**Folding-arm quadcopter delivery drone for 5 kg**

**Who needs it, and why**
- Couriers and relief teams carry small loads over short distances where roads are slow.
- One person brings the drone in a van, readies it, flies it and packs it again.

**Goals**
- Carry 5 kg, hung on the operator's own hook, 10 mm thick.
- Fly 15 minutes loaded on one battery.
- Draw no more than 2,200 W in a loaded hover.
- Full thrust at least twice the loaded weight, for gusts.
- Show the pilot the view ahead and the ground under the load.

**Limits**
- At most 14 kg with battery, without cargo.
- Packed, at most 800 x 800 x 650 mm.
- Ready to fly, or packed, within three minutes and without tools.
- At least 150 mm free under the aircraft for the load.
- Survive a loaded landing at 3 g.
- Used in full sun and dust, in dry weather.

**Must fit**
- The battery pack our customers own: 44.4 V, 16 Ah, 4 kg, 176 x 76 x 140 mm. Its two 8 mm plugs stand fast in one long side.

**Volume, cost and maker**
- 200 a year.
- Build cost up to €6,500, without battery.
- Tooling for all pieces together up to €10,000.
- The maker is a small metal and plastics workshop. It can't make carbon-fibre parts, and one fitter assembles each aircraft.

The designer's answer:

## What the limits mean in newtons

At the mass limit the loaded aircraft weighs 19 kg, or 186 N. Twice that over four rotors is 93 N each, so I take 100 N at each motor as the flight load. A 3 g landing puts 19 x 9.81 x 3 / 4 = 140 N on each of four legs.

## 2,200 W sets the propeller

A 584 mm propeller sweeps 0.268 m². At 17 kg each rotor lifts 41.7 N, and the ideal power is 41.7^1.5 / √(2 x 1.225 x 0.268) = 332 W, or 1,330 W for four. With 0.7 for the blades and 0.87 for motor and controller, both estimates, that is about 2,180 W. An 18 inch propeller would need about 2,790 W. At 19 kg even the large one needs about 2,580 W, so the power limit is stricter than the mass limit, and I aim for 12 kg empty.

I estimate 1.15 N m at 4,000 rpm for a hover at 17 kg, and 2.6 N m at 6,000 rpm for 100 N. A bought 180 rpm/V outrunner kit gives 0.053 N m/A: 1.3 N m at 25 A and 2.9 N m at 55 A. It drives the propeller directly.

## Getting the arms into the van

The rotors stand 650 mm from the centre. Seen from above, their tips pass 335 mm from each other and 118 mm from the satellite receivers.

Arms that fold down at the root, 160 mm out, would need 537 mm below the pivot for arm and motor. The pivot lies 416 mm over the floor, so the aircraft would have to grow from 576 to at least 697 mm. I put the fold halfway, 344.5 mm out. The hanging motors then clear the floor by about 60 mm.

Rigid propellers would stick out sideways and make the pack about 1,000 mm wide. The blades therefore fold along the arm into a foam holder. Rotation pulls them straight, so nobody has to set them.

## A hinge that thrust closes

Full thrust makes 100 N x 0.3055 m = 30.6 N m at the fold. With the pivot on top, the latch would carry all of it, about 700 N. I put the pivot 22.5 mm below the tube's axis, so thrust presses two upright plates together and the latch holds only the arm's weight.

A screwed locking sleeve is simpler, but it can be left half done. Here two hooks with 12 degree ramps press down a sprung bar, which rises behind their barbs. The arm latches as it is lifted, and a thumb on the pin releases it. The spring gives 5 N at rest and 10 N when pressed.

Block and leaf are milled from 7075. Casting tools for both would use up the tooling money, and 800 pairs a year can be milled. A hard rubber pad stops the arm at 102 degrees.

## Tubes and centre frame

Carbon tube would be lighter, but the shop can't make it. Aluminium tube of 30 x 1.5 mm sees 100 N x 0.491 m = 49 N m where it leaves its root clamps. Over a section modulus of 912 mm³ that is 54 MPa, well under the roughly 240 MPa yield of 6061-T6.

Two clamps, 50 mm apart, hold each arm. The outer one takes 100 x 545 / 50 = 1,090 N. Dowels and the hinges' cross bolts set each arm's length and its motor's direction. The clamps stand between two laser-cut 7075 plates, 2.5 mm thick and 40 mm apart. The arm's own bolts lie under the upper plate, so that plate comes off without freeing an arm.

## Motor, controller and blades

One milled housing clamps the tube, seats the motor and cools the controller. The 10 mm shaft runs in two 6900 bearings, 21 mm apart between centres. A thick washer under the lower bearing carries the thrust.

At 6,000 rpm a 36 g blade with its mass about 130 mm out pulls 0.036 x 0.13 x 628² = 1.85 kN. Its M4 screw is held by hub and top plate, so each section carries about half: 925 / 8.8 = 105 MPa in shear. An 8 mm steel sleeve gives the blade its bearing.

## Legs, pack and cargo

Fixed legs of 25 x 1 mm tube splay 17.5 degrees onto skids 484 mm apart. Retracting legs would add drives and cost. At 140 N a leg sees 36 MPa of bending stress where it enters its socket.

The pack stands in a bent, foam-lined cradle on a tray between the legs, under two straps. Its centre lies 38 mm ahead of the rotors' centre and the cargo eye 20 mm behind. The centre of mass is then 4 x 38 / 13 = 12 mm forward when empty, and 3 mm when loaded. The cargo bar floats between rubber cushions. At 3 g it carries 147 N over 100 mm, which gives 105 MPa beside its eye's hole.

Two cameras hang on silicone balls ahead of the pack. One looks forward. The other leans 25 degrees aft. With the aircraft standing, the ground under the eye lies about 28 degrees aft of its lens.

## Shells and small pieces

Two injection moulds for the canopy would break the tooling limit. Both shells are vacuum-formed in white ASA, which stands sun, and need only simple forms and 3 degrees of draft. Canopy brackets, clamps and motor mounts are milled; the flat metal plates are laser-cut. Only the arm collars need a rubber mould. The camera bracket and cradle are 5052, which bends without cracking.

## Current and cables

The hover draws about 54 A. Each controller limits itself to 50 A, so the peak is 200 A, within the pack's 240 A. A power board shares it out through one fuse and one XT60 plug per arm. Without the fuse, the pack could feed its 240 A into a shorted arm and heat the harness's 3.3 mm² cores by about 26 K every second. The fuse is rated at 60 A, above the controller's limit, and opens within a second at 240 A. It has to be tested on a shorted arm.

The harness is flat, runs inside the tubes and crosses the hinge close to the pivot. Raising the arm pushes some of it back into the tubes. Three flexible leads join motor and controller through a keyed plug. The two main plugs have opposite genders, so the pack can't be connected the wrong way round. They are also the main switch.

## Building and servicing it

The lower plate takes leg sockets, brackets, power board, shelf, autopilot and lower shell. The arms come as finished units, are laid on their dowels, clamped and plugged in. The upper plate follows, then legs, skids, tray, cargo mount and cameras. Receivers and lid close the frame, and the pack goes in last. Three screws free the lid. A window and hatch in the upper plate then lay the arm plugs and the radio open.

## Check against the brief

**Payload, 5 kg:** to be tested in flight; the cargo bar yields at about 2.3 times its 3 g load.

**Flight time, 15 minutes:** missed narrowly on these estimates. 80 % of 710 Wh at 2,380 W gives 14.3 minutes.

**Hover power, 2,200 W:** missed by about 180 W on these estimates, and by about 200 W with the electronics. This is the tightest target, because each extra half kilogram adds about 100 W.

**Thrust:** 400 N against 177 N is 2.3 times the weight, to be confirmed on a thrust stand.

**Mass, 14 kg:** estimated at 13 kg, to be weighed. The pieces come to 12.7 kg and the cables to about 0.3 kg, a kilogram over my aim. At 18 kg the loaded hover takes 2,180 x (18 / 17)^1.5, or about 2,380 W, so power and flight time both miss. The aircraft needs 25 inch (635 mm) propellers: 2,380 x 584 / 635 is about 2,190 W, or 15.6 minutes, on the same estimates. Autopilot, radio, receivers, cameras and lamps add about 18 W, which puts it just over the limit, so the kilogram over my aim has to go too. The hover torque becomes 1.15 x 18 / 17 x 635 / 584 = 1.32 N m, slightly over the motor's whole rating, so without that saving a stronger motor is needed. Power and motor heat have to be tested, and the longer blades' pull and their room when folded worked out first. Folded, their tips would end less than 4 mm from the hinge leaf, and the 15 mm thick holder could no longer slide off them.

**Packed size, 800 x 800 x 650 mm:** met, at about 720 mm square even with the arms left leaning outward by their hinges' drag, and 576 mm high.

**Room for the load, 150 mm:** met, with 170 mm under the lowest point between the skids, the camera bracket.

**Hook and pack:** met. The eye opens 20 mm for the 10 mm hook, and the cradle takes the pack with 3 mm of foam at front and rear.

**Views:** ahead, met: the forward lens stands about 16 mm ahead of the tray's nose. The downward view is to be tested with a load on the hook, which can hide the ground beneath it close to landing. A load that reaches more than about 98 mm ahead of the eye hides it at any height, so the buyer has to name the largest load, and the camera may have to move forward. The landing gear enters that picture's edges.

**Three minutes without tools:** no step needs a tool; the time is to be tested.

**3 g landing:** to be tested by dropping a loaded aircraft. Legs and cargo bar hold by calculation.

**Sun and dust:** to be tested over a season. The hinges have no seals.

**Cost and tooling:** not costed. Formed shells, laser-cut plates, hand folding and fixed legs serve both, but the whole build and all tooling have to be priced against €6,500 and €10,000 before release.

One weak spot stays open. An arm that is dropped instead of lowered may put about 2 kN on its pivot bolt, which is an estimate to be tested. If the drop harms the hinge, it needs a thicker stop pad or a damper. 
One other must go. Nothing tells the autopilot that an arm is latched. The latch bar is up on a folded arm too, so each hinge needs one switch for the closed leaf and one for the risen bar, and the autopilot must refuse to start the motors until all eight are closed. The switches' seats in the hinge and their leads' way to the autopilot have to be worked out.

The model that follows doesn't yet have the hinge switches, the larger propellers or the saving in mass. Nobody should fly the aircraft before the switches are in and the fuses are tested. The propellers and that saving hold up its release too, unless the tested hover takes no more than 2,200 W.

design.py (build123d, millimetres) builds the pieces and their assembly, and ends with product, the parts list, where each made piece names the folder of its shop programs. Its other words: bodies: what moves as one, the first standing still; joins: how the copies of a body hold; joints: a tree, each at 0 in the pose drawn; stops: copies that meet at the end of a range; springs: their two ends; cables: drawn only; order: each copy with the way it comes from, and how far; show: about six seconds of the product at work; carries: the load of its use; yearly: how many are made in a year; spec: the ratings, loads, sizes and flows of such a product; drives: what moves each axis; tools: tool points with their payload; balances: it walks, flies, swims or balances. Part 1 of 3:

FILE: design.py
"""Folding-arm cargo quadcopter for 5 kg, packed for transport. It flies toward +y."""
import functools
import math

from build123d import *


def sin(a): return math.sin(math.radians(a))
def cos(a): return math.cos(math.radians(a))
def tan(a): return math.tan(math.radians(a))
def corners(x, y): return [(i * x, k * y) for i in (-1, 1) for k in (-1, 1)]
def turned(x, y, a): return (x * cos(a) - y * sin(a), x * sin(a) + y * cos(a))


UP = (Align.CENTER, Align.CENTER, Align.MIN)
DOWN = (Align.CENTER, Align.CENTER, Align.MAX)
SIDES = (-1, 1)
M3, M4, M6 = 3, 4, 6
M3_FREE, M4_FREE, M6_FREE = 3.4, 4.5, 6.6
SOCKET_PLAY = 0.1  # a tube's socket over the tube
PILOT_PLAY = 0.05  # a turned spigot under its register
SOFT_GRIP = 0.5  # rubber or foam, tight on what it grips
LEAD_IN = 0.4
SLIT = 1.5
SAW_D = 40  # the slits end in the slitting saw's arc
DOWEL_D, DOWEL_SEAT, DOWEL_HOLE, ROOT_DOWEL_L, MOUNT_DOWEL_L = 3, 2.98, 3.1, 8, 6  # they clock the arm tubes: pressed in the clamp, free in the tube

LEG_D, LEG_WALL, LEG_L, LEG_SPLAY, LEG_Y = 25, 1, 394, 17.5, 68
SKID_D, SKID_WALL, SKID_L, SKID_X = 20, 1, 484, 242
PAD_D, PAD_L, PAD_Y = 40, 96, 197
PAD_WALL = (PAD_D - SKID_D + SOFT_GRIP) / 2
PLUG_HEAD, PLUG_DEEP = 3, 11
LEG_SLEEVE_D = 29
SOCKET_W, SOCKET_L, SOCKET_BASE, SOCKET_END, SOCKET_BOLT_Z, SOCKET_HOLE = 32, 44, 10, 45, -28, 20
SOCKET_SCREWS = corners(9, 17)
TEE_FLOOR, TEE_TOP, TEE_R, TEE_HALF, TEE_BODY_Y, TEE_BODY_X, TEE_EAR, TEE_SLIT, TEE_HOLE = 11, 39, 13, 20, 14, 15, 9, 2.5, 20
TEE_SCREWS = [(y, z) for y in (-16.5, 16.5) for z in (17, 34)]
TEE_LEG_PLAY, TEE_SKID_PLAY = 0.25, 0.05  # one slit serves both tubes: the lower screws shut it on the skid, then the upper ones on the leg
RING_H, RING_EAR, RING_EAR_X, RING_SCREW_X = 18, 5, 21.5, 18
TAB_W, TAB_T, TAB_DROP, TAB_REACH = 12, 7, 4, 37

PLATE_T, PLATE_GAP, PLATE_HALF, PLATE_CORNER, PLATE_ROUND = 2.5, 40, 132, 161, 15
WINDOW, WINDOW_ROUND, HATCH_W, HATCH_L, HATCH_ROUND = 140, 25, 80, 204, 5  # the arms' plugs and the radio lie open under these
LOWER_Z = PAD_D / 2 + (SOCKET_BASE + LEG_L + TEE_FLOOR) * cos(LEG_SPLAY)  # the lower plate's underside
DECK_Z = LOWER_Z + PLATE_T
ARM_Z = DECK_Z + PLATE_GAP / 2
UPPER_Z = DECK_Z + PLATE_GAP
LEG_X = SKID_X - (LOWER_Z - PAD_D / 2) * tan(LEG_SPLAY)
CLAMP_W, CLAMP_T, CLAMP_GAP, CLAMP_BOLT_Y, CLAMP_THREAD, CLAMP_RADII = 46, 8, 0.5, 19, 10, (105, 155)
CLAMP_SCREW_Y, CLAMP_SHOULDER, CLAMP_CROWN_W = 9, 12, 26  # the plates' screws, and the cap's step for its bolts
STANDOFFS = corners(40, 122) + corners(122, 28)
STANDOFF_AF, STANDOFF_THREAD = 5.5, 8
LEAD_D, LEAD_GRIPS = 6.5, [(62, -103), (62, -121)]  # the battery leads leave through these: plus, minus
GRIP_HOLE, GRIP_FLATS, GRIP_HEAD_D, GRIP_HEAD_T, GRIP_L = 12, 10.8, 15, 6.4, 16
CABLE_HOLES, CABLE_HOLE, GROMMET_BORE = [(-88, -104), (-48, 112), (-104, -28)], 10, 6  # for lamp, cameras and aerials
BEACON_AT, BEACON_DROP, BEACON_D, BEACON_H = (-106, -96), 40, 16, 10  # the status lamp hangs below the skirt, beside the pack's way in

# Canopy; heights from the arms' axes
CANOPY_HALF, CANOPY_WALL, CANOPY_DRAFT = 141, 1.6, 3
CANOPY_PLAN = [(58, CANOPY_HALF, 12), (80, 154, 20), (109, 137, 60), (137.5, 108.5, 30)]  # x, y, corner radius
CROWN_H, CROWN_R, CROWN_EDGE = 50, 600, 11
STEP_FOOT, STEP_TOP, SHOULDER_MID, SHOULDER_END = (58, 48), (71, 52), (110, 48), (155, 38)
SEAM = 0.2
SKIRT_H, SKIRT_TAB_W, SKIRT_TAB_H = 37, 27, 7
LIP_IN, LIP_START, LIP_H = 2.5, -2.3, 6
COLLAR_D, COLLAR_T, COLLAR_NECK_D, COLLAR_NECK_L, COLLAR_R = 49, 4, 43, 8, 175.5
NOTCH_DEEP = 12
COLLAR_WAY, COLLAR_SLIT = 19.5, 1  # a receiver's cable is pressed in from above
BRACKET_L, BRACKET_W, BRACKET_H, BRACKET_SCREW_DROP = 18, 20, 10, 4.5
BRACKET_SCREWS = [(-14, -6), (-14, 6)]
SKIRT_BRACKETS, LID_BRACKETS = (0, 90, 180, 270), (0, 90, 180)

ARM_D, ARM_WALL = 30, 1.5
ARM_WAYS = (45, 135, 225, 315)
FOLDS = (101, 86, 93, 98)
FOLD_STOP = 102
ROOT_R, HINGE_R, MOTOR_R = 96, 340, 650
HINGE_W, HINGE_T, HINGE_TOP, HINGE_L, SLEEVE_D, CABLE_BORE, CABLE_EDGE = 36, 9, 32, 48, 34, 25, 1.5
PIVOT_X, PIVOT_Z, PIVOT_HOLE = HINGE_T / 2, -22.5, 4.1
EAR_Z = PIVOT_Z - HINGE_T / 2
KNUCKLE_W, KNUCKLE_R, FORK_W, FORK_ROOF, FORK_LEAD = 21, 5.6, 22, 6, 1
TAIL_L, TAIL_T, STOP_R, STOP_L, STOP_W = 22, 4, 16, 10, 20  # the knuckle's tail and its rubber pad are the folded stop
PIVOT_WASHER_D, PIVOT_WASHER_T, PIVOT_RECESS_D = 9, 2, 9.2
PIVOT_RECESS = PIVOT_WASHER_T - (FORK_W - KNUCKLE_W) / 2
PIVOT_BUSH_D, PIVOT_BUSH_L, PIVOT_BUSH_HOLE, PIVOT_SPRING_T, PIVOT_SPRING_H = 6, 8, 6.1, 0.5, 1.25  # the nut presses this bush on the knuckle
BLOCK_SHOULDER, BLOCK_WAIST, BLOCK_FOOT, BLOCK_PAD_W, BLOCK_PAD_T = -12, -16, -20, 10, 2
RIB_W, RIB_Z, RIB_X, RIB_ROUND, PINCH_Z, PINCH_XS, CROSS_X = 12, -23, 29, 5.2, -19.5, (34, 43), 26
STEP_ROUND, SLEEVE_BLEND = 3.2, 3
CROSS_HOLE, CROSS_SLEEVE_L = 5, 35  # a nylon sleeve covers each cross bolt
SAW_X, SAW_Z, PIVOT_HEAD_D, PIVOT_SINK = 34, -33, 7.2, 4
POCKET_W, POCKET_LOW, POCKET_HIGH, POCKET_DEEP, POCKET_ROUND = 30, 15, 28.5, 7.8, 1.5
LATCH_X, LATCH_Z, LATCH_BOSS_W = -5, 22, 10
GUIDE_D, GUIDE_L, GUIDE_DEEP, GUIDE_LEAD = 7, HINGE_TOP - LATCH_Z, 11, 0.3  # the pin's PTFE-lined bush
BAR_L, BAR_W, BAR_H = 26, 5, 4  # the bar that rises behind the hooks' barbs
LATCH_TRAVEL = LATCH_Z - BAR_H - POCKET_LOW
PIN_D, PIN_PLAY, PIN_HEAD_D, PIN_HEAD_H = 5, 0.06, 9, 3
SPRING_D, SPRING_WIRE, SPRING_L, SPRING_FREE, SPRING_COILS = 7.5, 0.7, 12, 15, 4
HOOK_Y, HOOK_W, HOOK_L, HOOK_TOP, HOOK_NOTCH, HOOK_ROOF, HOOK_BARB, HOOK_RAMP = 10, 5, 11, 26.5, 7.8, 22.3, 20, 12
LATCH_WINDOW_W, LATCH_WINDOW_LOW = 6, 18.5
LEAF_HOLES, LEAF_HOLE = [(-15, 29), (15, 29)], 2
CORE_D, THROTTLE_D, HARNESS_DROP = 5, 2.5, 7.5  # the harness is flat, two cores with the throttle lead between them, and passes under the cross bolts
HARNESS_W, CORE_Y = 2 * CORE_D + THROTTLE_D, (CORE_D + THROTTLE_D) / 2
BUNG_T, BUNG_SLIT, BUNG_PLAY = 6, 0.5, 0.5

# Motor mount: origin on the motor's axis, level with the tube's
MOTOR_D, MOUNT_TOP, MOUNT_BOTTOM, MOUNT_BACK, MOUNT_NOSE, NOSE_W, MOUNT_CHAMFER = 70, 12, -19, -45, 44, 30, 7
NECK_L, NECK_R, NECK_W, NECK_FLANGE, NECK_SCREW_Y, NECK_SCREW_XS = 40, 19, 44, 6, 18.5, (4, 12)
NECK_DOWEL_X = sum(NECK_SCREW_XS) / 2
FIN_PITCH, FIN_GAP, FIN_DEEP, FIN_SIDE_DEEP, FIN_SIDE_IN = 4, 2.5, 4, 15, 1.5
FIN_XS = range(-40, 33, FIN_PITCH)
NECK_FIN_XS, NECK_FIN_R, NECK_FIN_SWEEP, FIN_CUTTER_D = range(19, 36, FIN_PITCH), 17, 58, 25
NECK_NOTCH_XS, NECK_NOTCH_WAY = range(3, 16, FIN_PITCH), 32  # beside the screws, the ribs stand only on the clamp's shoulders
MOUNT_SEAM_Z, MOUNT_SEAM_W, MOUNT_SEAM_DEEP = 3, 0.5, 0.3  # the housing is one piece, and its seam a groove
BAY_L, BAY_W, BAY_ROUND, BAY_FLOOR, HARNESS_HOLE, HARNESS_Z = 64, 40, 14, -12, 19, -2
MOTOR_SCREWS, MOTOR_SCREW_SEAT, HEAD_ROOM = corners(12, 26), -8.5, 6.2
LAMP_D, LAMP_L, LENS_W, LENS_T = 8, 10, 20, 3
ESC_L, ESC_W, ESC_H, ESC_X, ESC_ROUND = 56, 38, 14, 3, 13
NEST_DEEP, NEST_PLAY = 1, 0.5  # a step in the bay's floor locates the controller
ESC_Z = BAY_FLOOR - NEST_DEEP
ESC_TOP = ESC_Z + ESC_H

# Outrunner 6215
SPIGOT_D, SPIGOT_H, BASE_T, STATOR_Z, STATOR_SEAT_D, BOSS_H, BASE_BORE = 46, 2, 5, 9, 31, 25, 18
GUARD_D, GUARD_BORE, GUARD_H = 25, 22.6, 7  # a collar under the base keeps the phase leads off the shaft's end
PHASE_D, PHASE_BEND, PHASE_R = 3.3, 10, (GUARD_D + SPIGOT_D) / 4  # the three leads lie side by side, half a turn round that collar
EXIT_AT, EXIT_L, EXIT_W, EXIT_BUNG_T = (-PHASE_R, 14), 14, 7, 3  # they leave the base through a rubber bung
PHASE_AT, PHASE_L, PHASE_W, PHASE_NOSE, PHASE_PITCH = (20.5, 10), 16, 6, 7, 5  # their right-angle plug, in the controller's top
PHASE_BODY_L, PHASE_BODY_W, PHASE_BODY_H = 17, 9, 7
BEARING_BORE, BEARING_D, BEARING_W, BEARING_PLAY, WAVE_H = 10, 22, 6, 0.02, 1.2  # 6900 ZZ
STATOR_D, STATOR_BORE, STATOR_H, STATOR_YOKE_D, SLOTS, TOOTH_W, COIL_W, COIL_END = 62, 28, 15, 38, 24, 2.4, 4.8, 2.5
POLES, AIR_GAP, MAGNET_T, MAGNET_W, GLUE_PLAY = 28, 0.3, 1.2, 5.2, 0.05
BELL_Z, BELL_BORE, BELL_STEP_D, BELL_FLOOR, BELL_TOP, BELL_BOSS_D, BELL_BOSS = 6, 68, 66, 28, 31, 30, 35
BELL_GROOVES, BELL_GROOVE_W, BELL_GROOVE_DEEP = (26, 28), 0.8, 0.4
VENTS, VENT_R, VENT_W, VENT_ARC = 6, 24, 10, 24
SHAFT_SEAT_D, SHAFT_PRESS, SHAFT_HEAD_D, SHAFT_HEAD_H, SHAFT_THREAD, SHAFT_SHORT = 11, 0.04, 13, 2.5, 10, 0.6
SPINDLE_D, STUB_D, STUB_L = 7, 4, 6  # the shaft runs on through the hub, and its end stands out
SPACER_D, SHAFT_WASHER_BORE, SHAFT_WASHER_T = 13.5, 4.3, 4

# Propeller 23 x 8.8
HUB_T, HUB_R, HUB_END_R, HUB_BLOCK_X, HUB_PLATE_T, HUB_SCREWS = 7, 15, 9, 14, 3, corners(9.5, 4.5)
BLADE_Y, BLADE_FOLD, ROOT_W, ROOT_T, ROOT_L, BLADE_PIN_D, BLADE_PLAY = 20, 91, 24, 6, 16, 8, 0.1
BLADE_PINS, BLADE_PIN_HOLE, HUB_PLATE_BORE = [(0, k * BLADE_Y) for k in SIDES], 4.1, 8
BLADE_WASHER_BORE, BLADE_WASHER_D, BLADE_WASHER_T = 8.4, 16, 1
BLADE_SPRING_BORE, BLADE_SPRING_D, BLADE_SPRING_T, BLADE_SPRING_GAP = 8.2, 14, 0.15, 0.6  # 1.08 high when free
HUB_GAP = BLADE_SPRING_GAP + ROOT_T + 2 * BLADE_WASHER_T
BLADE_ROWS = [  # span, chord, pitch angle, thickness
    (ROOT_L, ROOT_W, 0, ROOT_T), (24, 25, 4, 5.8), (34, 28, 10, 5.5), (46, 34, 16, 5.1), (60, 41, 19, 4.7), (80, 46, 18, 4.3),
    (105, 48, 16, 4), (135, 45, 13, 3.6), (165, 41, 11, 3.2), (195, 36, 9.5, 2.8), (220, 31, 8.5, 2.4), (240, 27, 8, 2.1),
    (254, 24, 7.5, 1.9), (263, 21, 7, 1.7), (269, 15, 7, 1.5), (272, 8, 7, 1.3)]
BLADE_EDGE = 0.8
HOLDER_R, HOLDER_T, HOLDER_W, HOLDER_LOW, HOLDER_HIGH, HOLDER_THROAT = 401.5, 15, 75, -16, 78, 24
HOLDER_SLOT_L, HOLDER_SLOT_W, HOLDER_TEETH, HOLDER_TOOTH_GAP, HOLDER_TOOTH_PITCH = 60, 3.2, 4, 3.2, 7  # a group of teeth for each blade
HOLDER_OFF = 52  # the pull that frees the blades' tips

# Satellite receivers
MAST_R, MAST_D, MAST_L, MAST_SEAT, MAST_HOLE, MAST_ARMS = 208, 4, 110, 10, 4.1, (0, 2)
SADDLE_T, SADDLE_R, SADDLE_W, SADDLE_EAR, SADDLE_SCREW_Y, SADDLE_BOSS = 9, 17.5, 49, 5.5, 21.2, 27
PUCK_D, PUCK_H, PUCK_STEM, PUCK_SEAM_Z, PUCK_SEAM = 64, 13, 8, 5, 0.5

TRAY_Z, TRAY_T, TRAY_W, TRAY_L, TRAY_SCREW_X = 235.5, 1.5, 314, 168, 146
STRAP_XS, STRAP_Y, STRAP_W, STRAP_T, STRAP_SLOT_W = (-89, -20, 20, 89), 48, 20, 1.5, 4
PACK_STRAP_YS, STRAP_SLOT_L, STRAP_EDGE, STRAP_BREAK = (STRAP_Y, 16), STRAP_W + 2, 1, 0.3  # two straps hold the pack, and turn round the slots' rounded edges
STRAP_SLOTS = [(x, k * STRAP_Y) for x in STRAP_XS for k in SIDES] + [(k * STRAP_XS[-1], PACK_STRAP_YS[1]) for k in SIDES]
TONGUE_W, TONGUE_L, TONGUE_HOLE = 104, 38, (-41, 106)  # the cameras hang under the tray's nose
RUBBER_GROMMET_HOLE = 10  # hole in the panel
RUBBER_GROMMET_T = 1.5  # panel thickness
RUBBER_GROMMET_BORE = 7  # bore, for the cable
RUBBER_GROMMET_OD = 14  # flange diameter
RUBBER_GROMMET_F = 2  # flange thickness, each side
RUBBER_GROMMET_H = 5.5  # height over all
RUBBER_GROMMET_SKIN = 0  # skin that closes the bore at the outer face, 0 if open
RAIL_W, RAIL_H, RAIL_L = 10, 8, 308
BATTERY_L, BATTERY_W, BATTERY_H, BATTERY_Y, BATTERY_ROUND, BATTERY_PAD_T = 176, 76, 140, 38, 3, 5
TERMINAL_XS, TERMINAL_Z, TERMINAL_DEEP, TERMINAL_LEAD = (40, 66), 105, 16, 20  # the pack's two plugs stand fast in its rear face, on short leads
LINER_H, LINER_T = 22, 3  # a foam strip on each of the cradle's walls
CRADLE_L, CRADLE_W, CRADLE_T, CRADLE_REAR, CRADLE_FRONT, CRADLE_CORNER = 160, BATTERY_W + 2 * LINER_T, 2, 28, 45, 6  # its walls hold the pack fore and aft
CRADLE_SCREWS, PAD_HOLE = [(k * x, sum(PACK_STRAP_YS) / 2 - BATTERY_Y) for k in SIDES for x in (36, 68)], 7  # between the straps, from the pack's middle
CARGO_X, CARGO_Y, CARGO_L, CARGO_W, CARGO_T, CARGO_HOLE = 50, -20, 124, 30, 3, 10  # aft of the centre, where the cargo balances the pack
HANGER_D, HANGER_L, CUSHION_D, CUSHION_L, HANGER_WASHER_T = 8, 20, 15, 10, 1.2  # the cargo bar floats between rubber cushions
RING_Z = TRAY_Z - RAIL_H + TAB_DROP
RING_X = SKID_X - (RING_Z - PAD_D / 2) * tan(LEG_SPLAY)
MALE_PLUG_D, FEMALE_PLUG_D, MAIN_PLUG_L, PLUG_PIN_D = 13, 10.5, 34, 8  # 8 mm anti-spark plugs
PLUG_GRIPS, PLUG_GRIP_W, PLUG_GRIP_DEEP = (-13.5, -16, -18.5), 1, 0.3

# Electronics
BOARD_HALF, BOARD_CORNER, BOARD_T, BOARD_LIFT, BOARD_HOLES = 56, 60, 2, 5, corners(19, 49)
XT60_R, XT60_W, XT60_H, XT60_L, XT60_PITCH = 50, 15.6, 8.2, 16, 7.2
LEAD_PADS, PILOT_SUPPLY, RADIO_SUPPLY, JST_H, BOARD_HOLE = [(7, -44), (-7, -44)], (44, 0), (-44, 0), 7, 3.2  # the leads: plus, minus
LEAD_HOLE, XT60_HOLE, XT60_PIN_R = 5.2, 2.7, XT60_R - 1
FUSE_R, FUSE_L, FUSE_W, FUSE_H = 38, 10, 8, 4  # one behind each arm's socket
BOARD_Z = DECK_Z + BOARD_LIFT
SHELF_LIFT, SHELF_W, SHELF_L = 20, 54, 110
SHELF_Z = BOARD_Z + BOARD_T + SHELF_LIFT
PILOT_W, PILOT_L, PILOT_H, CUBE, CUBE_H, PILOT_PAD_T = 44, 86, 12, 38, 19, 3
RADIO_W, RADIO_L, RADIO_H, RADIO_Y = 70, 38, 16, 78
BUFFER_D, BUFFER_H, BUFFER_HOLE, BUFFER_LIP_D, BUFFER_LIP_T, BUFFER_BORE = 13, 14, 7, 9, 1.5, 4.5
CAMERA, CAMERA_SCREW_X, CAMERA_Y, CAMERA_BUFFERS = 28, 9, 90, [(k * 24, y) for k in SIDES for y in (0, 22)]
CAMERA_SHEET, CAMERA_BRACKET_W, CAMERA_BACK, CAMERA_EAR = 1.5, 62, 30, 29
CAMERA_KNEE, CAMERA_TILT, CAMERA_FACE = -15, 25, 36  # the downward camera leans aft, toward the cargo eye; each camera has a face this long
CAMERA_TAB_W, CAMERA_RELIEF, CAMERA_RELIEF_Y, CAMERA_CORNER = 30, 2, -19, 4
CAMERA_FRONT, CAMERA_BROW = CAMERA_KNEE + CAMERA_FACE * cos(CAMERA_TILT), -CAMERA_FACE * sin(CAMERA_TILT)


# ---------------------------------------------------------------- shared features

def bore(d, start, way, length):
    """A hole from a point along a direction, in the part being built."""
    with Locations(Plane(start, z_dir=way)):
        Cylinder(d / 2, length, align=UP, mode=Mode.SUBTRACT)


def seat(d, start, way, length, lead=LEAD_IN):
    """A bore with a lead-in chamfer at its mouth."""
    bore(d, start, way, length)
    with Locations(Plane(start, z_dir=way)):
        Cone(d / 2 + lead, d / 2, lead, align=UP, mode=Mode.SUBTRACT)


def near(vertices, *points):
    """The vertices at these points, and at their mirror images across x = 0."""
    return [v for v in vertices if any(math.hypot(abs(v.X) - abs(x), v.Y - y) < 0.01 for x, y in points)]


def tube(d, wall, length, holes=(), hole_d=M3_FREE, dowels=()):
    """Cross holes go through both walls, a dowel's hole through the one toward +x."""
    with BuildPart() as piece:
        with BuildSketch():
            Circle(d / 2)
            Circle(d / 2 - wall, mode=Mode.SUBTRACT)
        extrude(amount=length)
        for z in holes:
            bore(hole_d, (0, -d, z), (0, 1, 0), 2 * d)
        for z in dowels:
            bore(DOWEL_HOLE, (0, 0, z), (1, 0, 0), d)
    return piece.part


def lathe_shape(profile):
    """The solid that a list of (radius, z) gives."""
    with BuildPart() as piece:
        with BuildSketch(Plane.XZ):
            Polygon(*profile, align=None)
        revolve(axis=Axis.Z)
    return piece.part


def octagon(half, corner, radius):
    with BuildSketch() as outline:
        Rectangle(2 * half, 2 * half)
        Rectangle(2 * corner, 2 * corner, rotation=45, mode=Mode.INTERSECT)
        fillet(outline.vertices(), radius)
    return outline.sketch


# ---------------------------------------------------------------- centre frame

def wall_inside(z):
    """How far the canopy's inner face lies from the centre at that height."""
    return CANOPY_HALF - CANOPY_WALL - (z - ARM_Z) * tan(CANOPY_DRAFT)


def bracket_holes(z, ways):
    return [turned(wall_inside(z) + x, y, a) for a in ways for x, y in BRACKET_SCREWS]


CLAMP_SCREWS = [turned(r, k * CLAMP_SCREW_Y, a) for a in ARM_WAYS for r in CLAMP_RADII for k in SIDES]
LEG_SCREWS = [(x + u, y + v) for x, y in corners(LEG_X, LEG_Y) for u, v in SOCKET_SCREWS]
LOWER_HOLES = {M3_FREE: CLAMP_SCREWS + STANDOFFS + LEG_SCREWS + BOARD_HOLES + bracket_holes(LOWER_Z, SKIRT_BRACKETS) + [BEACON_AT], CABLE_HOLE: CABLE_HOLES}
UPPER_HOLES = {M3_FREE: CLAMP_SCREWS + STANDOFFS + bracket_holes(UPPER_Z, LID_BRACKETS)}
SHELF_HOLES = {M3_FREE: BOARD_HOLES}
TRAY_HOLES = {M4_FREE: corners(TRAY_SCREW_X, LEG_Y) + [(k * CARGO_X, CARGO_Y) for k in SIDES], CARGO_HOLE: [(0, CARGO_Y)],
              M3_FREE: [(x, BATTERY_Y + y) for x, y in CRADLE_SCREWS], BUFFER_HOLE: [(x, CAMERA_Y + y) for x, y in CAMERA_BUFFERS]}


def flat_plate(outline, holes, thick=PLATE_T):
    with BuildPart() as plate:
        with BuildSketch():
            add(outline)
            for d, places in holes.items():
                with Locations(places):
                    Circle(d / 2, mode=Mode.SUBTRACT)
        extrude(amount=thick)
    return plate.part


def make_lower_plate():
    with BuildSketch() as keyhole:  # with two flats, for a strain relief bushing
        Circle(GRIP_HOLE / 2)
        Rectangle(GRIP_HOLE, GRIP_FLATS, mode=Mode.INTERSECT)
    with BuildSketch() as outline:
        add(octagon(PLATE_HALF, PLATE_CORNER, PLATE_ROUND))
        with Locations(LEAD_GRIPS):
            add(keyhole.sketch, mode=Mode.SUBTRACT)
    return flat_plate(outline.sketch, LOWER_HOLES)


def make_upper_plate():
    with BuildSketch() as outline:
        add(octagon(PLATE_HALF, PLATE_CORNER, PLATE_ROUND))
        RectangleRounded(WINDOW, WINDOW, WINDOW_ROUND, mode=Mode.SUBTRACT)
        RectangleRounded(HATCH_W, HATCH_L, HATCH_ROUND, mode=Mode.SUBTRACT)
        fillet(near(outline.vertices(), *corners(HATCH_W / 2, WINDOW / 2)), HATCH_ROUND - 1)
    return flat_plate(outline.sketch, UPPER_HOLES)


def make_shelf():
    with BuildSketch() as outline:
        RectangleRounded(SHELF_W, SHELF_L, 6)
    return flat_plate(outline.sketch, SHELF_HOLES)


def make_root_clamp():
    """The lower half, screwed to the lower plate."""
    with BuildPart() as clamp:
        with BuildSketch(Plane.YZ):
            with Locations((0, -CLAMP_GAP)):
                Rectangle(CLAMP_W, PLATE_GAP / 2 - CLAMP_GAP, align=(Align.CENTER, Align.MAX))
            Circle(ARM_D / 2, mode=Mode.SUBTRACT)
        extrude(amount=CLAMP_T / 2, both=True)
        bore(DOWEL_SEAT, (0, 0, 0), (0, 0, -1), PLATE_GAP)
        for k in SIDES:
            bore(M3, (0, k * CLAMP_BOLT_Y, -CLAMP_GAP), (0, 0, -1), CLAMP_THREAD)
            bore(M3, (0, k * CLAMP_SCREW_Y, 0), (0, 0, -1), PLATE_GAP)
    return clamp.part


def make_root_cap():
    """The upper half. Its bolts lie below the upper plate, which comes off without freeing the arm."""
    with BuildPart() as cap:
        with BuildSketch(Plane.YZ) as section:
            with Locations((0, CLAMP_GAP)):
                Rectangle(CLAMP_W, CLAMP_SHOULDER - CLAMP_GAP, align=(Align.CENTER, Align.MIN))
                Rectangle(CLAMP_CROWN_W, PLATE_GAP / 2 - CLAMP_GAP, align=(Align.CENTER, Align.MIN))
            fillet(near(section.vertices(), (CLAMP_CROWN_W / 2, CLAMP_SHOULDER)), STEP_ROUND)
            Circle(ARM_D / 2, mode=Mode.SUBTRACT)
        extrude(amount=CLAMP_T / 2, both=True)
        for k in SIDES:
            bore(M3_FREE, (0, k * CLAMP_BOLT_Y, 0), (0, 0, 1), PLATE_GAP)
            bore(M3, (0, k * CLAMP_SCREW_Y, 0), (0, 0, 1), PLATE_GAP)
    return cap.part


BRACKET_FACE = Plane((BRACKET_SCREW_DROP * tan(CANOPY_DRAFT), 0, -BRACKET_SCREW_DROP), z_dir=(cos(CANOPY_DRAFT), 0, sin(CANOPY_DRAFT)))


def make_canopy_bracket():
    with BuildPart() as bracket:
        with BuildSketch(Plane.XZ):
            Polygon((0, 0), (-BRACKET_L, 0), (-BRACKET_L, -BRACKET_H), (BRACKET_H * tan(CANOPY_DRAFT), -BRACKET_H), align=None)
        extrude(amount=BRACKET_W / 2, both=True)
        bore(M4, BRACKET_FACE.origin, -BRACKET_FACE.z_dir, BRACKET_L + 2)
        for x, y in BRACKET_SCREWS:
            bore(M3, (x, y, 0), (0, 0, -1), BRACKET_H)
    return bracket.part


# ---------------------------------------------------------------- canopy

@functools.cache
def canopy_plan(inset):
    """The outline at the seam, set in by so much."""
    right = [(x, y) for x, y, _ in CANOPY_PLAN]
    with BuildSketch() as plan:
        with BuildLine():
            for k in SIDES:
                Polyline(*[(-x, k * y) for x, y in right[::-1]], *[(x, k * y) for x, y in right])
                ThreePointArc((k * right[-1][0], -right[-1][1]), (k * CANOPY_HALF, 0), (k * right[-1][0], right[-1][1]))
        make_face()
        for x, y, radius in CANOPY_PLAN:
            fillet(near(plan.vertices(), (x, y), (x, -y)), radius)
        if inset:
            offset(amount=-inset)
    return plan.sketch


def drafted(inset, low, high):
    with BuildPart() as wall:
        with BuildSketch(Plane.XY.offset(low)):
            add(canopy_plan(inset + low * tan(CANOPY_DRAFT)))
        extrude(amount=high - low, taper=CANOPY_DRAFT)
    return wall.part


@functools.cache
def lid_body(inset, low):
    """The lid as one solid: a crowned middle band between two higher shoulders."""
    axis = Axis((0, 0, -CROWN_R), (1, 0, 0))
    with BuildSketch(Plane.XZ) as section:
        with BuildLine():
            ThreePointArc((-STEP_FOOT[0], STEP_FOOT[1]), (0, CROWN_H), STEP_FOOT)
            for k in SIDES:
                foot, top, mid, end = [(k * x, z) for x, z in (STEP_FOOT, STEP_TOP, SHOULDER_MID, SHOULDER_END)]
                Line(foot, top)
                ThreePointArc(top, mid, end)
                Polyline(end, (end[0], -CROWN_H), (0, -CROWN_H))
        make_face()
        fillet(near(section.vertices(), STEP_FOOT), 8)
        fillet(near(section.vertices(), STEP_TOP), 20)
    with BuildPart() as crown:
        revolve(section.sketch.rotate(axis, -20), axis, 40)
    with BuildPart() as lid:
        add(drafted(inset, low, CROWN_H + 10))
        add(Pos(0, 0, -inset) * crown.part, mode=Mode.INTERSECT)
        fillet([e for e in lid.edges() if e.bounding_box().min.Z > low + 1
                and any(e in f.edges() for f in lid.faces() if f.bounding_box().min.Z < low + 1)], CROWN_EDGE - inset)
    return lid.part


@functools.cache
def skirt_body(inset, low, high):
    """The lower canopy as one solid, with the joggle that the lid sits over."""
    start = LIP_START - inset * tan(22.5)
    levels = [(low, 0), (start, 0), (start + LIP_IN, LIP_IN), (high, LIP_IN)]
    with BuildPart() as skirt:
        for z, step in levels:
            with BuildSketch(Plane.XY.offset(z)):
                add(canopy_plan(inset + step + z * tan(CANOPY_DRAFT)))
        loft(ruled=True)
    return skirt.part


def canopy_screws(z, ways):
    """Where the screws meet the brackets, in the canopy's own coordinates."""
    return [Rot(0, 0, a) * Pos(wall_inside(z), 0, z - ARM_Z) * BRACKET_FACE.location for a in ways]


def canopy_openings(z, ways):
    for a in ARM_WAYS:
        bore(COLLAR_NECK_D, (*turned(COLLAR_R, 0, a), 0), (-cos(a), -sin(a), 0), NOTCH_DEEP)
    with Locations(canopy_screws(z, ways)):
        Cylinder(M4_FREE / 2, 8, mode=Mode.SUBTRACT)


def make_upper_canopy():
    outside, inside = lid_body(0, SEAM), lid_body(CANOPY_WALL, -3)
    with BuildPart() as canopy:
        add(outside)
        add(inside, mode=Mode.SUBTRACT)
        canopy_openings(UPPER_Z, LID_BRACKETS)
    return canopy.part


def make_lower_canopy():
    low = -SKIRT_H - SKIRT_TAB_H
    outside, inside = skirt_body(0, low, LIP_H), skirt_body(CANOPY_WALL, low - 1, LIP_H + 1)
    with BuildPart() as canopy:
        add(outside)
        add(inside, mode=Mode.SUBTRACT)
        with BuildSketch(Plane.XY.offset(-SKIRT_H)):
            Rectangle(3 * CANOPY_HALF, 3 * CANOPY_HALF)
            with Locations((0, -CANOPY_HALF)):
                Rectangle(SKIRT_TAB_W, 20, mode=Mode.SUBTRACT)
        extrude(amount=-SKIRT_TAB_H, mode=Mode.SUBTRACT)
        canopy_openings(LOWER_Z, SKIRT_BRACKETS)
    return canopy.part


def make_collar():
    with BuildPart() as collar:
        Cylinder(COLLAR_D / 2, COLLAR_T, align=UP)
        fillet(collar.edges().group_by(Axis.Z)[-1], 2.5)
        Cylinder(COLLAR_NECK_D / 2, COLLAR_NECK_L, align=DOWN)
        Hole((ARM_D - SOFT_GRIP) / 2)
        with Locations((-COLLAR_WAY, 0)):
            Hole(M3_FREE / 2)
            Box(COLLAR_D, M3_FREE, COLLAR_NECK_L, align=(Align.MAX, Align.CENTER, Align.MAX), mode=Mode.SUBTRACT)
            Box(COLLAR_D, COLLAR_SLIT, COLLAR_T, align=(Align.MAX, Align.CENTER, Align.MIN), mode=Mode.SUBTRACT)
    return collar.part


# ---------------------------------------------------------------- arms and hinges

INNER_L = HINGE_R - HINGE_T - ROOT_R
OUTER_L = MOTOR_R + MOUNT_BACK - CLAMP_GAP - HINGE_R - HINGE_T
INNER_HOLE, OUTER_HOLE = INNER_L + HINGE_T - CROSS_X, CROSS_X - HINGE_T
INNER_DOWEL, OUTER_DOWEL = CLAMP_RADII[0] - ROOT_R, OUTER_L + CLAMP_GAP - NECK_L + NECK_DOWEL_X


def make_inner_tube():
    return tube(ARM_D, ARM_WALL, INNER_L, [INNER_HOLE], CROSS_HOLE, [INNER_DOWEL])


def make_outer_tube():
    return tube(ARM_D, ARM_WALL, OUTER_L, [OUTER_HOLE], CROSS_HOLE, [OUTER_DOWEL])


def bung(hole_d, drop, play):
    """A slit rubber disc that keeps the harness off the hole's edge."""
    with BuildPart() as disc:
        with BuildSketch():
            Circle((hole_d + SOFT_GRIP) / 2)
            with Locations((drop, 0)):
                SlotOverall(HARNESS_W + play, CORE_D + play, rotation=90, mode=Mode.SUBTRACT)
                Rectangle(hole_d, BUNG_SLIT, align=(Align.MAX, Align.CENTER), mode=Mode.SUBTRACT)
        extrude(amount=BUNG_T)
    return disc.part


def make_root_bung():
    """The harness slides back through it when its plug is drawn."""
    return bung(ARM_D - 2 * ARM_WALL, HARNESS_DROP, BUNG_PLAY)


def make_mount_bung():
    return bung(HARNESS_HOLE, 0, 0)


def sleeve_section(pad=False):
    """The sleeve with its clamp rib; on the block, a pad stands behind the latch pin."""
    with BuildSketch() as section:
        Circle(SLEEVE_D / 2)
        Rectangle(RIB_W, -RIB_Z, align=(Align.CENTER, Align.MAX))
        if pad:
            Rectangle(BLOCK_PAD_W, HINGE_TOP, align=(Align.CENTER, Align.MIN))
        fillet([v for v in section.vertices() if abs(math.hypot(v.X, v.Y) - SLEEVE_D / 2) < 0.01 and abs(v.Y) > 1], RIB_ROUND)
    return section.sketch


def blended(section, floor):
    """A boss of this section that is blended into a wide plate, whose back lies at x = -floor."""
    with BuildPart() as boss:
        Box(floor, 3 * HINGE_TOP, 3 * HINGE_TOP, align=(Align.MAX, Align.CENTER, Align.CENTER))
        with BuildSketch(Plane.YZ.offset(-floor)):
            add(section)
        extrude(amount=-HINGE_T)
        fillet(boss.faces().filter_by(Axis.X).sort_by(Axis.X)[1].inner_wires()[0].edges(), SLEEVE_BLEND)
    return boss.part


def sleeve(k, blend=None):
    """The hinge halves' tube sleeve with its clamp rib, toward k * x."""
    section = sleeve_section()
    with BuildPart() as piece:
        with BuildSketch(Plane.YZ.offset(k * HINGE_T)):
            add(section)
        extrude(amount=k * (HINGE_L - HINGE_T))
        if blend:
            add(blend)
        with BuildSketch(Plane.XZ) as step:
            roof, start = PIVOT_Z + FORK_ROOF, min(k * HINGE_T, 0)
            Polygon((start, roof), (k * RIB_X, roof), (k * RIB_X, 2 * RIB_Z), (start, 2 * RIB_Z), align=None)
            fillet(step.vertices().group_by(Axis.Y)[-1], STEP_ROUND)
        extrude(amount=HINGE_W, both=True, mode=Mode.SUBTRACT)
    return piece.part


def sleeve_holes(k):
    seat(ARM_D + SOCKET_PLAY, (k * HINGE_L, 0, 0), (-k, 0, 0), HINGE_L - HINGE_T)
    with BuildSketch() as cable_way:  # rounded at the face and chamfered inside, where the harness slides
        r = CABLE_BORE / 2
        Polygon((0, 0), (k * HINGE_T, 0), (k * HINGE_T, r + LEAD_IN), (k * (HINGE_T - LEAD_IN), r), (k * CABLE_EDGE, r), (k * CABLE_EDGE, r + CABLE_EDGE), (0, r + CABLE_EDGE), align=None)
        with Locations((k * CABLE_EDGE, r + CABLE_EDGE)):
            Circle(CABLE_EDGE, mode=Mode.SUBTRACT)
    revolve(cable_way.sketch, Axis.X, mode=Mode.SUBTRACT)
    bore(CROSS_HOLE, (k * CROSS_X, -HINGE_W, 0), (0, 1, 0), 2 * HINGE_W)
    bore(PIVOT_HOLE, (PIVOT_X, -HINGE_W, PIVOT_Z), (0, 1, 0), 2 * HINGE_W)
    for x in PINCH_XS:
        bore(M3_FREE, (k * x, 0, PINCH_Z), (0, 1, 0), RIB_W)
        bore(M3, (k * x, 0, PINCH_Z), (0, -1, 0), RIB_W)
        bore(HEAD_ROOM, (k * x, RIB_W / 2, PINCH_Z), (0, 1, 0), RIB_W)


def sleeve_slit(k):
    with BuildPart() as slit:
        with BuildSketch(Plane.XZ):
            with Locations((k * (SAW_X + SAW_D / 2), SAW_Z)):
                SlotCenterToCenter(SAW_D, SAW_D)
        extrude(amount=SLIT / 2, both=True)
    return slit.part


def folded(along, up):
    """Where a point of the leaf, measured from the pivot, lies at the folded stop."""
    x, z = turned(along, up, -FOLD_STOP)
    return (PIVOT_X + x, PIVOT_Z + z)


def block_face():
    half, waist = HINGE_W / 2, KNUCKLE_W / 2
    with BuildSketch() as face:
        side = [(waist, BLOCK_FOOT), (waist, BLOCK_WAIST), (half, BLOCK_SHOULDER), (half, HINGE_TOP)]
        Polygon(*side, *[(-y, z) for y, z in side[::-1]], align=None)
        fillet(near(face.vertices(), side[1]), RIB_ROUND)
        fillet(near(face.vertices(), side[3]), 2)
    return face.sketch


def block_back():
    """The pad behind the pin, and the blends from plate and pad to the sleeve."""
    face, steps = block_face(), [blended(sleeve_section(True), HINGE_T), blended(sleeve_section(), HINGE_T + BLOCK_PAD_T)]
    with BuildPart() as back:
        with BuildSketch(Plane.YZ.offset(-HINGE_T)):
            add(face)
        extrude(amount=-HINGE_T)
        for step in steps:
            add(step, mode=Mode.INTERSECT)
    return back.part


def make_hinge_block():
    waist, face = KNUCKLE_W / 2, block_face()
    socket, slit = sleeve(-1, block_back()), sleeve_slit(-1)
    with BuildPart() as block:
        with BuildSketch(Plane.YZ):
            add(face)
        extrude(amount=-HINGE_T)
        with BuildSketch(Plane.XZ) as knuckle:  # its tail carries the folded stop's pad
            top = PIVOT_Z + KNUCKLE_R
            with BuildLine():
                Polyline(folded(KNUCKLE_R, 0), folded(TAIL_L, 0), folded(TAIL_L, -TAIL_T), (-HINGE_T, PIVOT_Z), (-HINGE_T, top), (PIVOT_X, top))
                ThreePointArc((PIVOT_X, top), (PIVOT_X + KNUCKLE_R, PIVOT_Z), folded(KNUCKLE_R, 0))
            make_face()
            fillet(knuckle.vertices().sort_by_distance(folded(KNUCKLE_R, 0))[0], RIB_ROUND)
        extrude(amount=waist, both=True)
        add(socket)
        with BuildSketch(Plane.YZ) as pocket:
            with Locations((0, POCKET_LOW)):
                RectangleRounded(POCKET_W, POCKET_HIGH - POCKET_LOW, POCKET_ROUND, align=(Align.CENTER, Align.MIN))
            with Locations((0, LATCH_Z)):
                Rectangle(LATCH_BOSS_W, HINGE_TOP, align=(Align.CENTER, Align.MIN), mode=Mode.SUBTRACT)
            fillet(near(pocket.vertices(), (LATCH_BOSS_W / 2, POCKET_HIGH)), POCKET_ROUND)
        extrude(amount=-POCKET_DEEP, mode=Mode.SUBTRACT)
        with BuildSketch(Plane.YZ):
            with Locations([(k * HOOK_Y, LATCH_WINDOW_LOW) for k in SIDES]):
                RectangleRounded(LATCH_WINDOW_W, POCKET_HIGH - LATCH_WINDOW_LOW, POCKET_ROUND, align=(Align.CENTER, Align.MIN))
        extrude(amount=-HINGE_T - BLOCK_PAD_T, mode=Mode.SUBTRACT)
        seat(GUIDE_D, (LATCH_X, 0, HINGE_TOP), (0, 0, -1), GUIDE_DEEP, GUIDE_LEAD)
        bore(PIVOT_RECESS_D, (PIVOT_X, waist, PIVOT_Z), (0, -1, 0), PIVOT_RECESS)
        sleeve_holes(-1)
        add(slit, mode=Mode.SUBTRACT)
    return block.part


def make_hinge_leaf():
    socket, slit = sleeve(1), sleeve_slit(1)
    with BuildPart() as leaf:
        with BuildSketch(Plane.YZ) as face:
            with Locations((0, EAR_Z)):
                Rectangle(HINGE_W, HINGE_TOP - EAR_Z, align=(Align.CENTER, Align.MIN))
            fillet(face.vertices().group_by(Axis.Y)[-1], 1)
            with Locations((0, PIVOT_Z + FORK_ROOF)):
                Rectangle(FORK_W, 2 * HINGE_T, align=(Align.CENTER, Align.MAX), mode=Mode.SUBTRACT)
            chamfer(near(face.vertices(), (FORK_W / 2, EAR_Z)), FORK_LEAD)
        extrude(amount=HINGE_T)
        add(socket)
        for k in SIDES:
            with BuildSketch(Plane.XZ.offset(k * HOOK_Y)) as hook:
                nose = (-HOOK_L, HOOK_BARB + (HOOK_L - HOOK_NOTCH - 1) * tan(HOOK_RAMP))  # the ramp presses the bar down as the arm closes
                Polygon((0, HOOK_ROOF), (0, HOOK_TOP), (-HOOK_L / 2, HOOK_TOP), (-HOOK_L, HOOK_TOP - 2), nose, (-HOOK_NOTCH - 1, HOOK_BARB),
                        (-HOOK_NOTCH, HOOK_BARB), (-HOOK_NOTCH, HOOK_ROOF), align=None)
            extrude(amount=HOOK_W / 2, both=True)
        for y, z in LEAF_HOLES:
            bore(LEAF_HOLE, (0, y, z), (1, 0, 0), HINGE_T)
        sleeve_holes(1)
        bore(PIVOT_HEAD_D, (PIVOT_X, HINGE_W / 2, PIVOT_Z), (0, -1, 0), PIVOT_SINK)
        bore(PIVOT_BUSH_HOLE, (PIVOT_X, 0, PIVOT_Z), (0, -1, 0), HINGE_W)
        add(slit, mode=Mode.SUBTRACT)
    return leaf.part


def make_stop_pad():
    """Hard rubber, 90 Shore A: it takes the fall of an arm that is let go."""
    with BuildPart() as stop:
        with BuildSketch():
            RectangleRounded(STOP_L, STOP_W, 1)
        extrude(amount=FORK_ROOF)
    return stop.part


PIN_L = HINGE_TOP + SPRING_L - LATCH_Z
PIN_RELIEF_D, PIN_RELIEF_W = 2.3, 0.9
PIN_SHANK_R = (PIN_D - PIN_PLAY) / 2
PIN_TIP = [(M3 / 2 - 0.35, -BAR_H), (M3 / 2, 0.35 - BAR_H)]
PIN_RELIEF = [(M3 / 2, -PIN_RELIEF_W), (PIN_RELIEF_D / 2, -PIN_RELIEF_W), (PIN_RELIEF_D / 2, 0)]
PIN_SHANK = [(PIN_SHANK_R - 0.3, 0), (PIN_SHANK_R, 0.3), (PIN_SHANK_R, PIN_L), (PIN_HEAD_D / 2, PIN_L)]
PIN_TOP = PIN_L + PIN_HEAD_H
PIN_HEAD = [(PIN_HEAD_D / 2, PIN_TOP - 0.5), (PIN_HEAD_D / 2 - 0.5, PIN_TOP)]


def make_latch_pin():
    return lathe_shape([(0, -BAR_H), *PIN_TIP, *PIN_RELIEF, *PIN_SHANK, *PIN_HEAD, (0, PIN_TOP)])


def make_guide():
    """A wrapped bush, sold oversize; it takes its size from the hole that it is pressed into."""
    with BuildPart() as bush:
        Cylinder(GUIDE_D / 2 + 0.01, GUIDE_L, align=UP)
        chamfer(bush.edges().filter_by(GeomType.CIRCLE), GUIDE_LEAD)
        Hole(PIN_D / 2)
    return bush.part


def make_latch_bar():
    with BuildPart() as bar:
        Box(BAR_W, BAR_L, BAR_H, align=DOWN)
        Hole(M3 / 2)
    return bar.part


def make_latch_spring():
    return tube(SPRING_D, SPRING_WIRE, SPRING_L)


# ---------------------------------------------------------------- motor mount

NECK_X = MOUNT_BACK - NECK_L
FIN_CUTTER_R = NECK_FIN_R + FIN_CUTTER_D / 2


def neck_half(k, length):
    """Half of the ribbed tube clamp, on side k of the tube, from x = 0."""
    with BuildPart() as half:
        with BuildSketch(Plane.YZ) as section:
            Circle(NECK_R)
            Rectangle(NECK_W, 2 * NECK_FLANGE)
            with Locations((0, k * (CLAMP_GAP + NECK_R))):
                Rectangle(2 * NECK_W, 2 * NECK_R, mode=Mode.INTERSECT)
            Circle(ARM_D / 2, mode=Mode.SUBTRACT)
            fillet(near(section.vertices(), (math.sqrt(NECK_R ** 2 - NECK_FLANGE ** 2), k * NECK_FLANGE)), RIB_ROUND)
        extrude(amount=length)
        for x in NECK_FIN_XS:
            with BuildSketch(Plane.YZ.offset(x)):
                with BuildLine(mode=Mode.PRIVATE):
                    path = CenterArc((0, 0), FIN_CUTTER_R, k * 90 - NECK_FIN_SWEEP, 2 * NECK_FIN_SWEEP)
                SlotArc(path, FIN_CUTTER_D)
            extrude(amount=FIN_GAP / 2, both=True, mode=Mode.SUBTRACT)
        with Locations([Plane.YZ.offset(x) for x in NECK_NOTCH_XS]):
            with Locations([turned(FIN_CUTTER_R, 0, k * 90 + side * NECK_NOTCH_WAY) for side in SIDES]):
                Cylinder(FIN_CUTTER_D / 2, FIN_GAP, mode=Mode.SUBTRACT)
    return half.part


@functools.cache
def mount_outline():
    """A teardrop round the motor, drawn on past the clamp's shoulder."""
    with BuildSketch() as outline:
        with BuildLine():
            ends = []
            for x, y in ((MOUNT_BACK, NECK_W / 2), (MOUNT_NOSE, NOSE_W / 2)):
                touch = math.degrees(math.atan2(y, x) - math.copysign(math.acos(MOTOR_D / 2 / math.hypot(x, y)), -x))
                ends.append(Vector(turned(MOTOR_D / 2, 0, touch)))
            back = ends[0] + (Vector(MOUNT_BACK, NECK_W / 2) - ends[0]) * 1.4
            Polyline((back.X, 0), back, ends[0])
            RadiusArc(ends[0], ends[1], MOTOR_D / 2)
            Polyline(ends[1], (MOUNT_NOSE, NOSE_W / 2), (MOUNT_NOSE, 0))
            mirror(about=Plane.XZ)
        make_face()
        fillet([v for v in outline.vertices() if v.X > MOUNT_NOSE - 0.01 and abs(v.Y) > 1], MOUNT_CHAMFER + 1)
    return outline.sketch


def mount_half_width(x):
    return round(mount_outline().face().intersect(Edge.make_line((x, 0), (x, MOTOR_D))).edge().length, 1)

def make_motor_mount():
    neck, outline = neck_half(-1, NECK_L), mount_outline()
    with BuildPart() as mount:
        with BuildSketch(Plane.XY.offset(MOUNT_BOTTOM)):
            add(outline)
        extrude(amount=MOUNT_TOP - MOUNT_BOTTOM)
        chamfer(mount.edges().group_by(Axis.Z)[0], MOUNT_CHAMFER)
        split(bisect_by=Plane.YZ.offset(MOUNT_BACK))
        top = mount.faces().sort_by(Axis.Z)[-1]
        with BuildSketch(Plane.XY.offset(MOUNT_SEAM_Z)):
            Rectangle(2 * MOTOR_D, 2 * MOTOR_D)
            add(Face(top.outer_wire().offset_2d(-MOUNT_SEAM_DEEP)).translate((0, 0, -MOUNT_TOP)), mode=Mode.SUBTRACT)
        extrude(amount=MOUNT_SEAM_W, mode=Mode.SUBTRACT)
        with Locations((NECK_X, 0, 0)):
            add(neck)
        with Locations([(x, 0, MOUNT_BOTTOM) for x in FIN_XS]):
            Box(FIN_GAP, 2 * MOTOR_D, FIN_DEEP, align=UP, mode=Mode.SUBTRACT)
        with BuildSketch(Plane.XY.offset(MOUNT_BOTTOM)):  # the ribs run up the flanks
            with Locations([(x, k * (mount_half_width(x) - FIN_SIDE_IN + 5)) for x in FIN_XS for k in SIDES]):
                SlotCenterToCenter(10, FIN_GAP, rotation=90)
        extrude(amount=FIN_SIDE_DEEP, mode=Mode.SUBTRACT)
        with BuildSketch(Plane.XY.offset(BAY_FLOOR)):
            RectangleRounded(BAY_L, BAY_W, BAY_ROUND)
        extrude(amount=MOUNT_TOP - BAY_FLOOR, mode=Mode.SUBTRACT)
        with BuildSketch(Plane.XY.offset(BAY_FLOOR)):
            with Locations((ESC_X, 0)):
                RectangleRounded(ESC_L + NEST_PLAY, ESC_W + NEST_PLAY, ESC_ROUND + NEST_PLAY / 2)
        extrude(amount=-NEST_DEEP, mode=Mode.SUBTRACT)
        seat(SPIGOT_D, (0, 0, MOUNT_TOP), (0, 0, -1), MOUNT_TOP - ESC_TOP)  # the motor's register runs on down, as room for its leads
        bore(HARNESS_HOLE, (MOUNT_BACK, 0, HARNESS_Z), (1, 0, 0), -MOUNT_BACK)
        bore(LAMP_D, (0, 0, HARNESS_Z), (1, 0, 0), MOUNT_NOSE)
        bore(DOWEL_SEAT, (NECK_X + NECK_DOWEL_X, 0, 0), (0, 0, -1), NECK_R)
        for x, y in MOTOR_SCREWS:
            bore(M3_FREE, (x, y, MOUNT_TOP), (0, 0, -1), MOUNT_TOP - MOUNT_BOTTOM)
            bore(HEAD_ROOM, (x, y, MOTOR_SCREW_SEAT), (0, 0, -1), NECK_R)
        for x in NECK_SCREW_XS:
            for k in SIDES:
                bore(M3, (NECK_X + x, k * NECK_SCREW_Y, 0), (0, 0, -1), NECK_R)
    return mount.part


CAP_L = NECK_L - CLAMP_GAP


def make_mount_cap():
    half = neck_half(1, CAP_L)
    with BuildPart() as cap:
        add(half)
        for x in NECK_SCREW_XS:
            for k in SIDES:
                bore(M3_FREE, (x, k * NECK_SCREW_Y, 0), (0, 0, 1), NECK_R)
                bore(HEAD_ROOM, (x, k * NECK_SCREW_Y, NECK_FLANGE), (0, 0, 1), NECK_R)
    return cap.part


# ---------------------------------------------------------------- motor

LOW_BEARING_Z, HIGH_BEARING_Z = -SPIGOT_H, BOSS_H - BEARING_W
LOW_SHOULDER, HIGH_SHOULDER = LOW_BEARING_Z + BEARING_W, HIGH_BEARING_Z - WAVE_H
BEARING_SEAT_D, BOSS_D, PILOT_D = BEARING_D + BEARING_PLAY, STATOR_BORE - GLUE_PLAY, SPIGOT_D - PILOT_PLAY
SHAFT_END, SHAFT_STEP, SHAFT_TOP = LOW_BEARING_Z + SHAFT_SHORT, BELL_FLOOR + 0.5, BELL_BOSS + SHAFT_HEAD_H
BELL_SHOULDER = STATOR_Z + STATOR_H


def entered(d, z, way, inside=False):
    """The lead-in chamfer at the start of a diameter that runs from z toward way."""
    return [(d / 2 + (LEAD_IN if inside else -LEAD_IN), z), (d / 2, z + way * LEAD_IN)]


GUARD_END = -SPIGOT_H - GUARD_H
BASE_SPIGOT = [*entered(GUARD_D, GUARD_END, 1), (GUARD_D / 2, -SPIGOT_H), *entered(PILOT_D, -SPIGOT_H, 1), (PILOT_D / 2, 0), (MOTOR_D / 2, 0)]
BASE_BOSS = [*entered(BOSS_D, BOSS_H, -1), (BOSS_D / 2, STATOR_Z), (STATOR_SEAT_D / 2, STATOR_Z), (STATOR_SEAT_D / 2, BASE_T), (MOTOR_D / 2, BASE_T)]
BASE_HIGH_SEAT = [*entered(BEARING_SEAT_D, BOSS_H, -1, True), (BEARING_SEAT_D / 2, HIGH_SHOULDER), (BASE_BORE / 2, HIGH_SHOULDER)]
BASE_LOW_SEAT = [*entered(GUARD_BORE, GUARD_END, 1, True), (GUARD_BORE / 2, LOW_BEARING_Z - LEAD_IN), (BEARING_SEAT_D / 2, LOW_BEARING_Z),
                 (BEARING_SEAT_D / 2, LOW_SHOULDER), (BASE_BORE / 2, LOW_SHOULDER)]


def make_motor_base():
    blank = lathe_shape([*BASE_SPIGOT, *BASE_BOSS[::-1], *BASE_HIGH_SEAT, *BASE_LOW_SEAT[::-1]])
    with BuildPart() as base:
        add(blank)
        for x, y in MOTOR_SCREWS:
            bore(M3, (x, y, 0), (0, 0, 1), BASE_T)
        with BuildSketch(Plane.XY.offset(-SPIGOT_H)):
            with Locations(EXIT_AT):
                SlotOverall(EXIT_L, EXIT_W)
        extrude(amount=SPIGOT_H + BASE_T, mode=Mode.SUBTRACT)
    return base.part


def make_phase_bung():
    """It grips the three leads, keeps them off the slot's edges and shuts the controller's bay."""
    with BuildPart() as disc:
        with BuildSketch():
            SlotOverall(EXIT_L + SOFT_GRIP, EXIT_W + SOFT_GRIP)
            SlotOverall(3 * PHASE_D, PHASE_D, mode=Mode.SUBTRACT)
        extrude(amount=EXIT_BUNG_T)
    return disc.part


BELL_CROWN = [(BELL_BOSS_D / 2, BELL_BOSS), (BELL_BOSS_D / 2, BELL_TOP), (MOTOR_D / 2 - 1, BELL_TOP), (MOTOR_D / 2, BELL_TOP - 1)]
BELL_INSIDE = [(BELL_BORE / 2 + 0.3, BELL_Z), (BELL_BORE / 2, BELL_Z + 0.3), (BELL_BORE / 2, BELL_SHOULDER), (BELL_STEP_D / 2, BELL_SHOULDER),
               (BELL_STEP_D / 2, BELL_FLOOR), (SHAFT_SEAT_D / 2, BELL_FLOOR)]
BELL_MOUTH = entered(SHAFT_SEAT_D, BELL_BOSS, -1, True)
VENT_WAYS = [360 / VENTS * (n + 0.5) for n in range(VENTS)]


def make_bell():
    blank = lathe_shape([*BELL_CROWN, (MOTOR_D / 2, BELL_Z), *BELL_INSIDE, *BELL_MOUTH[::-1]])
    with BuildPart() as bell:
        add(blank)
        with BuildSketch(Plane.XZ):
            with Locations([(MOTOR_D / 2, z) for z in BELL_GROOVES]):
                Rectangle(2 * BELL_GROOVE_DEEP, BELL_GROOVE_W, align=(Align.CENTER, Align.MIN))
        revolve(axis=Axis.Z, mode=Mode.SUBTRACT)
        with BuildSketch(Plane.XY.offset(BELL_FLOOR)):
            for a in VENT_WAYS:
                with BuildLine(mode=Mode.PRIVATE):
                    path = CenterArc((0, 0), VENT_R, a - VENT_ARC / 2, VENT_ARC)
                SlotArc(path, VENT_W)
        extrude(amount=BELL_TOP - BELL_FLOOR, mode=Mode.SUBTRACT)
        for x, y in HUB_SCREWS:
            bore(M3, (x, y, BELL_FLOOR), (0, 0, 1), BELL_BOSS)
    return bell.part


SHAFT_TIGHT_R, SHAFT_PILOT_D = (SHAFT_SEAT_D + SHAFT_PRESS) / 2, SHAFT_HEAD_D - PILOT_PLAY
SHAFT_BODY = [*entered(BEARING_BORE, SHAFT_END, 1), (BEARING_BORE / 2, SHAFT_STEP), (SHAFT_TIGHT_R - 0.3, SHAFT_STEP), (SHAFT_TIGHT_R, SHAFT_STEP + 0.6),
              (SHAFT_TIGHT_R, BELL_BOSS), (SHAFT_PILOT_D / 2, BELL_BOSS)]
SPINDLE_TOP = BELL_BOSS + HUB_T + HUB_GAP + HUB_PLATE_T
STUB_TOP = SPINDLE_TOP + STUB_L
SHAFT_HEAD = [*entered(STUB_D, STUB_TOP, -1), (STUB_D / 2, SPINDLE_TOP), *entered(SPINDLE_D, SPINDLE_TOP, -1), (SPINDLE_D / 2, SHAFT_TOP), *entered(SHAFT_PILOT_D, SHAFT_TOP, -1)]


def make_shaft():
    with BuildPart() as shaft:
        add(lathe_shape([(0, SHAFT_END), *SHAFT_BODY, *SHAFT_HEAD[::-1], (0, STUB_TOP)]))
        bore(M4, (0, 0, SHAFT_END), (0, 0, 1), SHAFT_THREAD)
    return shaft.part


# The shaft screw clamps both inner rings, both spacers and the bell against the shaft's head
SPACER_BORE, BELL_SPACER_L, BEARING_SPACER_L = BEARING_BORE + 0.2, BELL_FLOOR - BOSS_H, HIGH_BEARING_Z - LOW_SHOULDER


def make_bell_spacer():
    return tube(SPACER_D, (SPACER_D - SPACER_BORE) / 2, BELL_SPACER_L)


def make_bearing_spacer():
    return tube(SPACER_D, (SPACER_D - SPACER_BORE) / 2, BEARING_SPACER_L)


def make_shaft_washer():
    """Thick, because it bridges the bearing's bore under the shaft screw's whole preload."""
    return tube(SPACER_D, (SPACER_D - SHAFT_WASHER_BORE) / 2, SHAFT_WASHER_T)
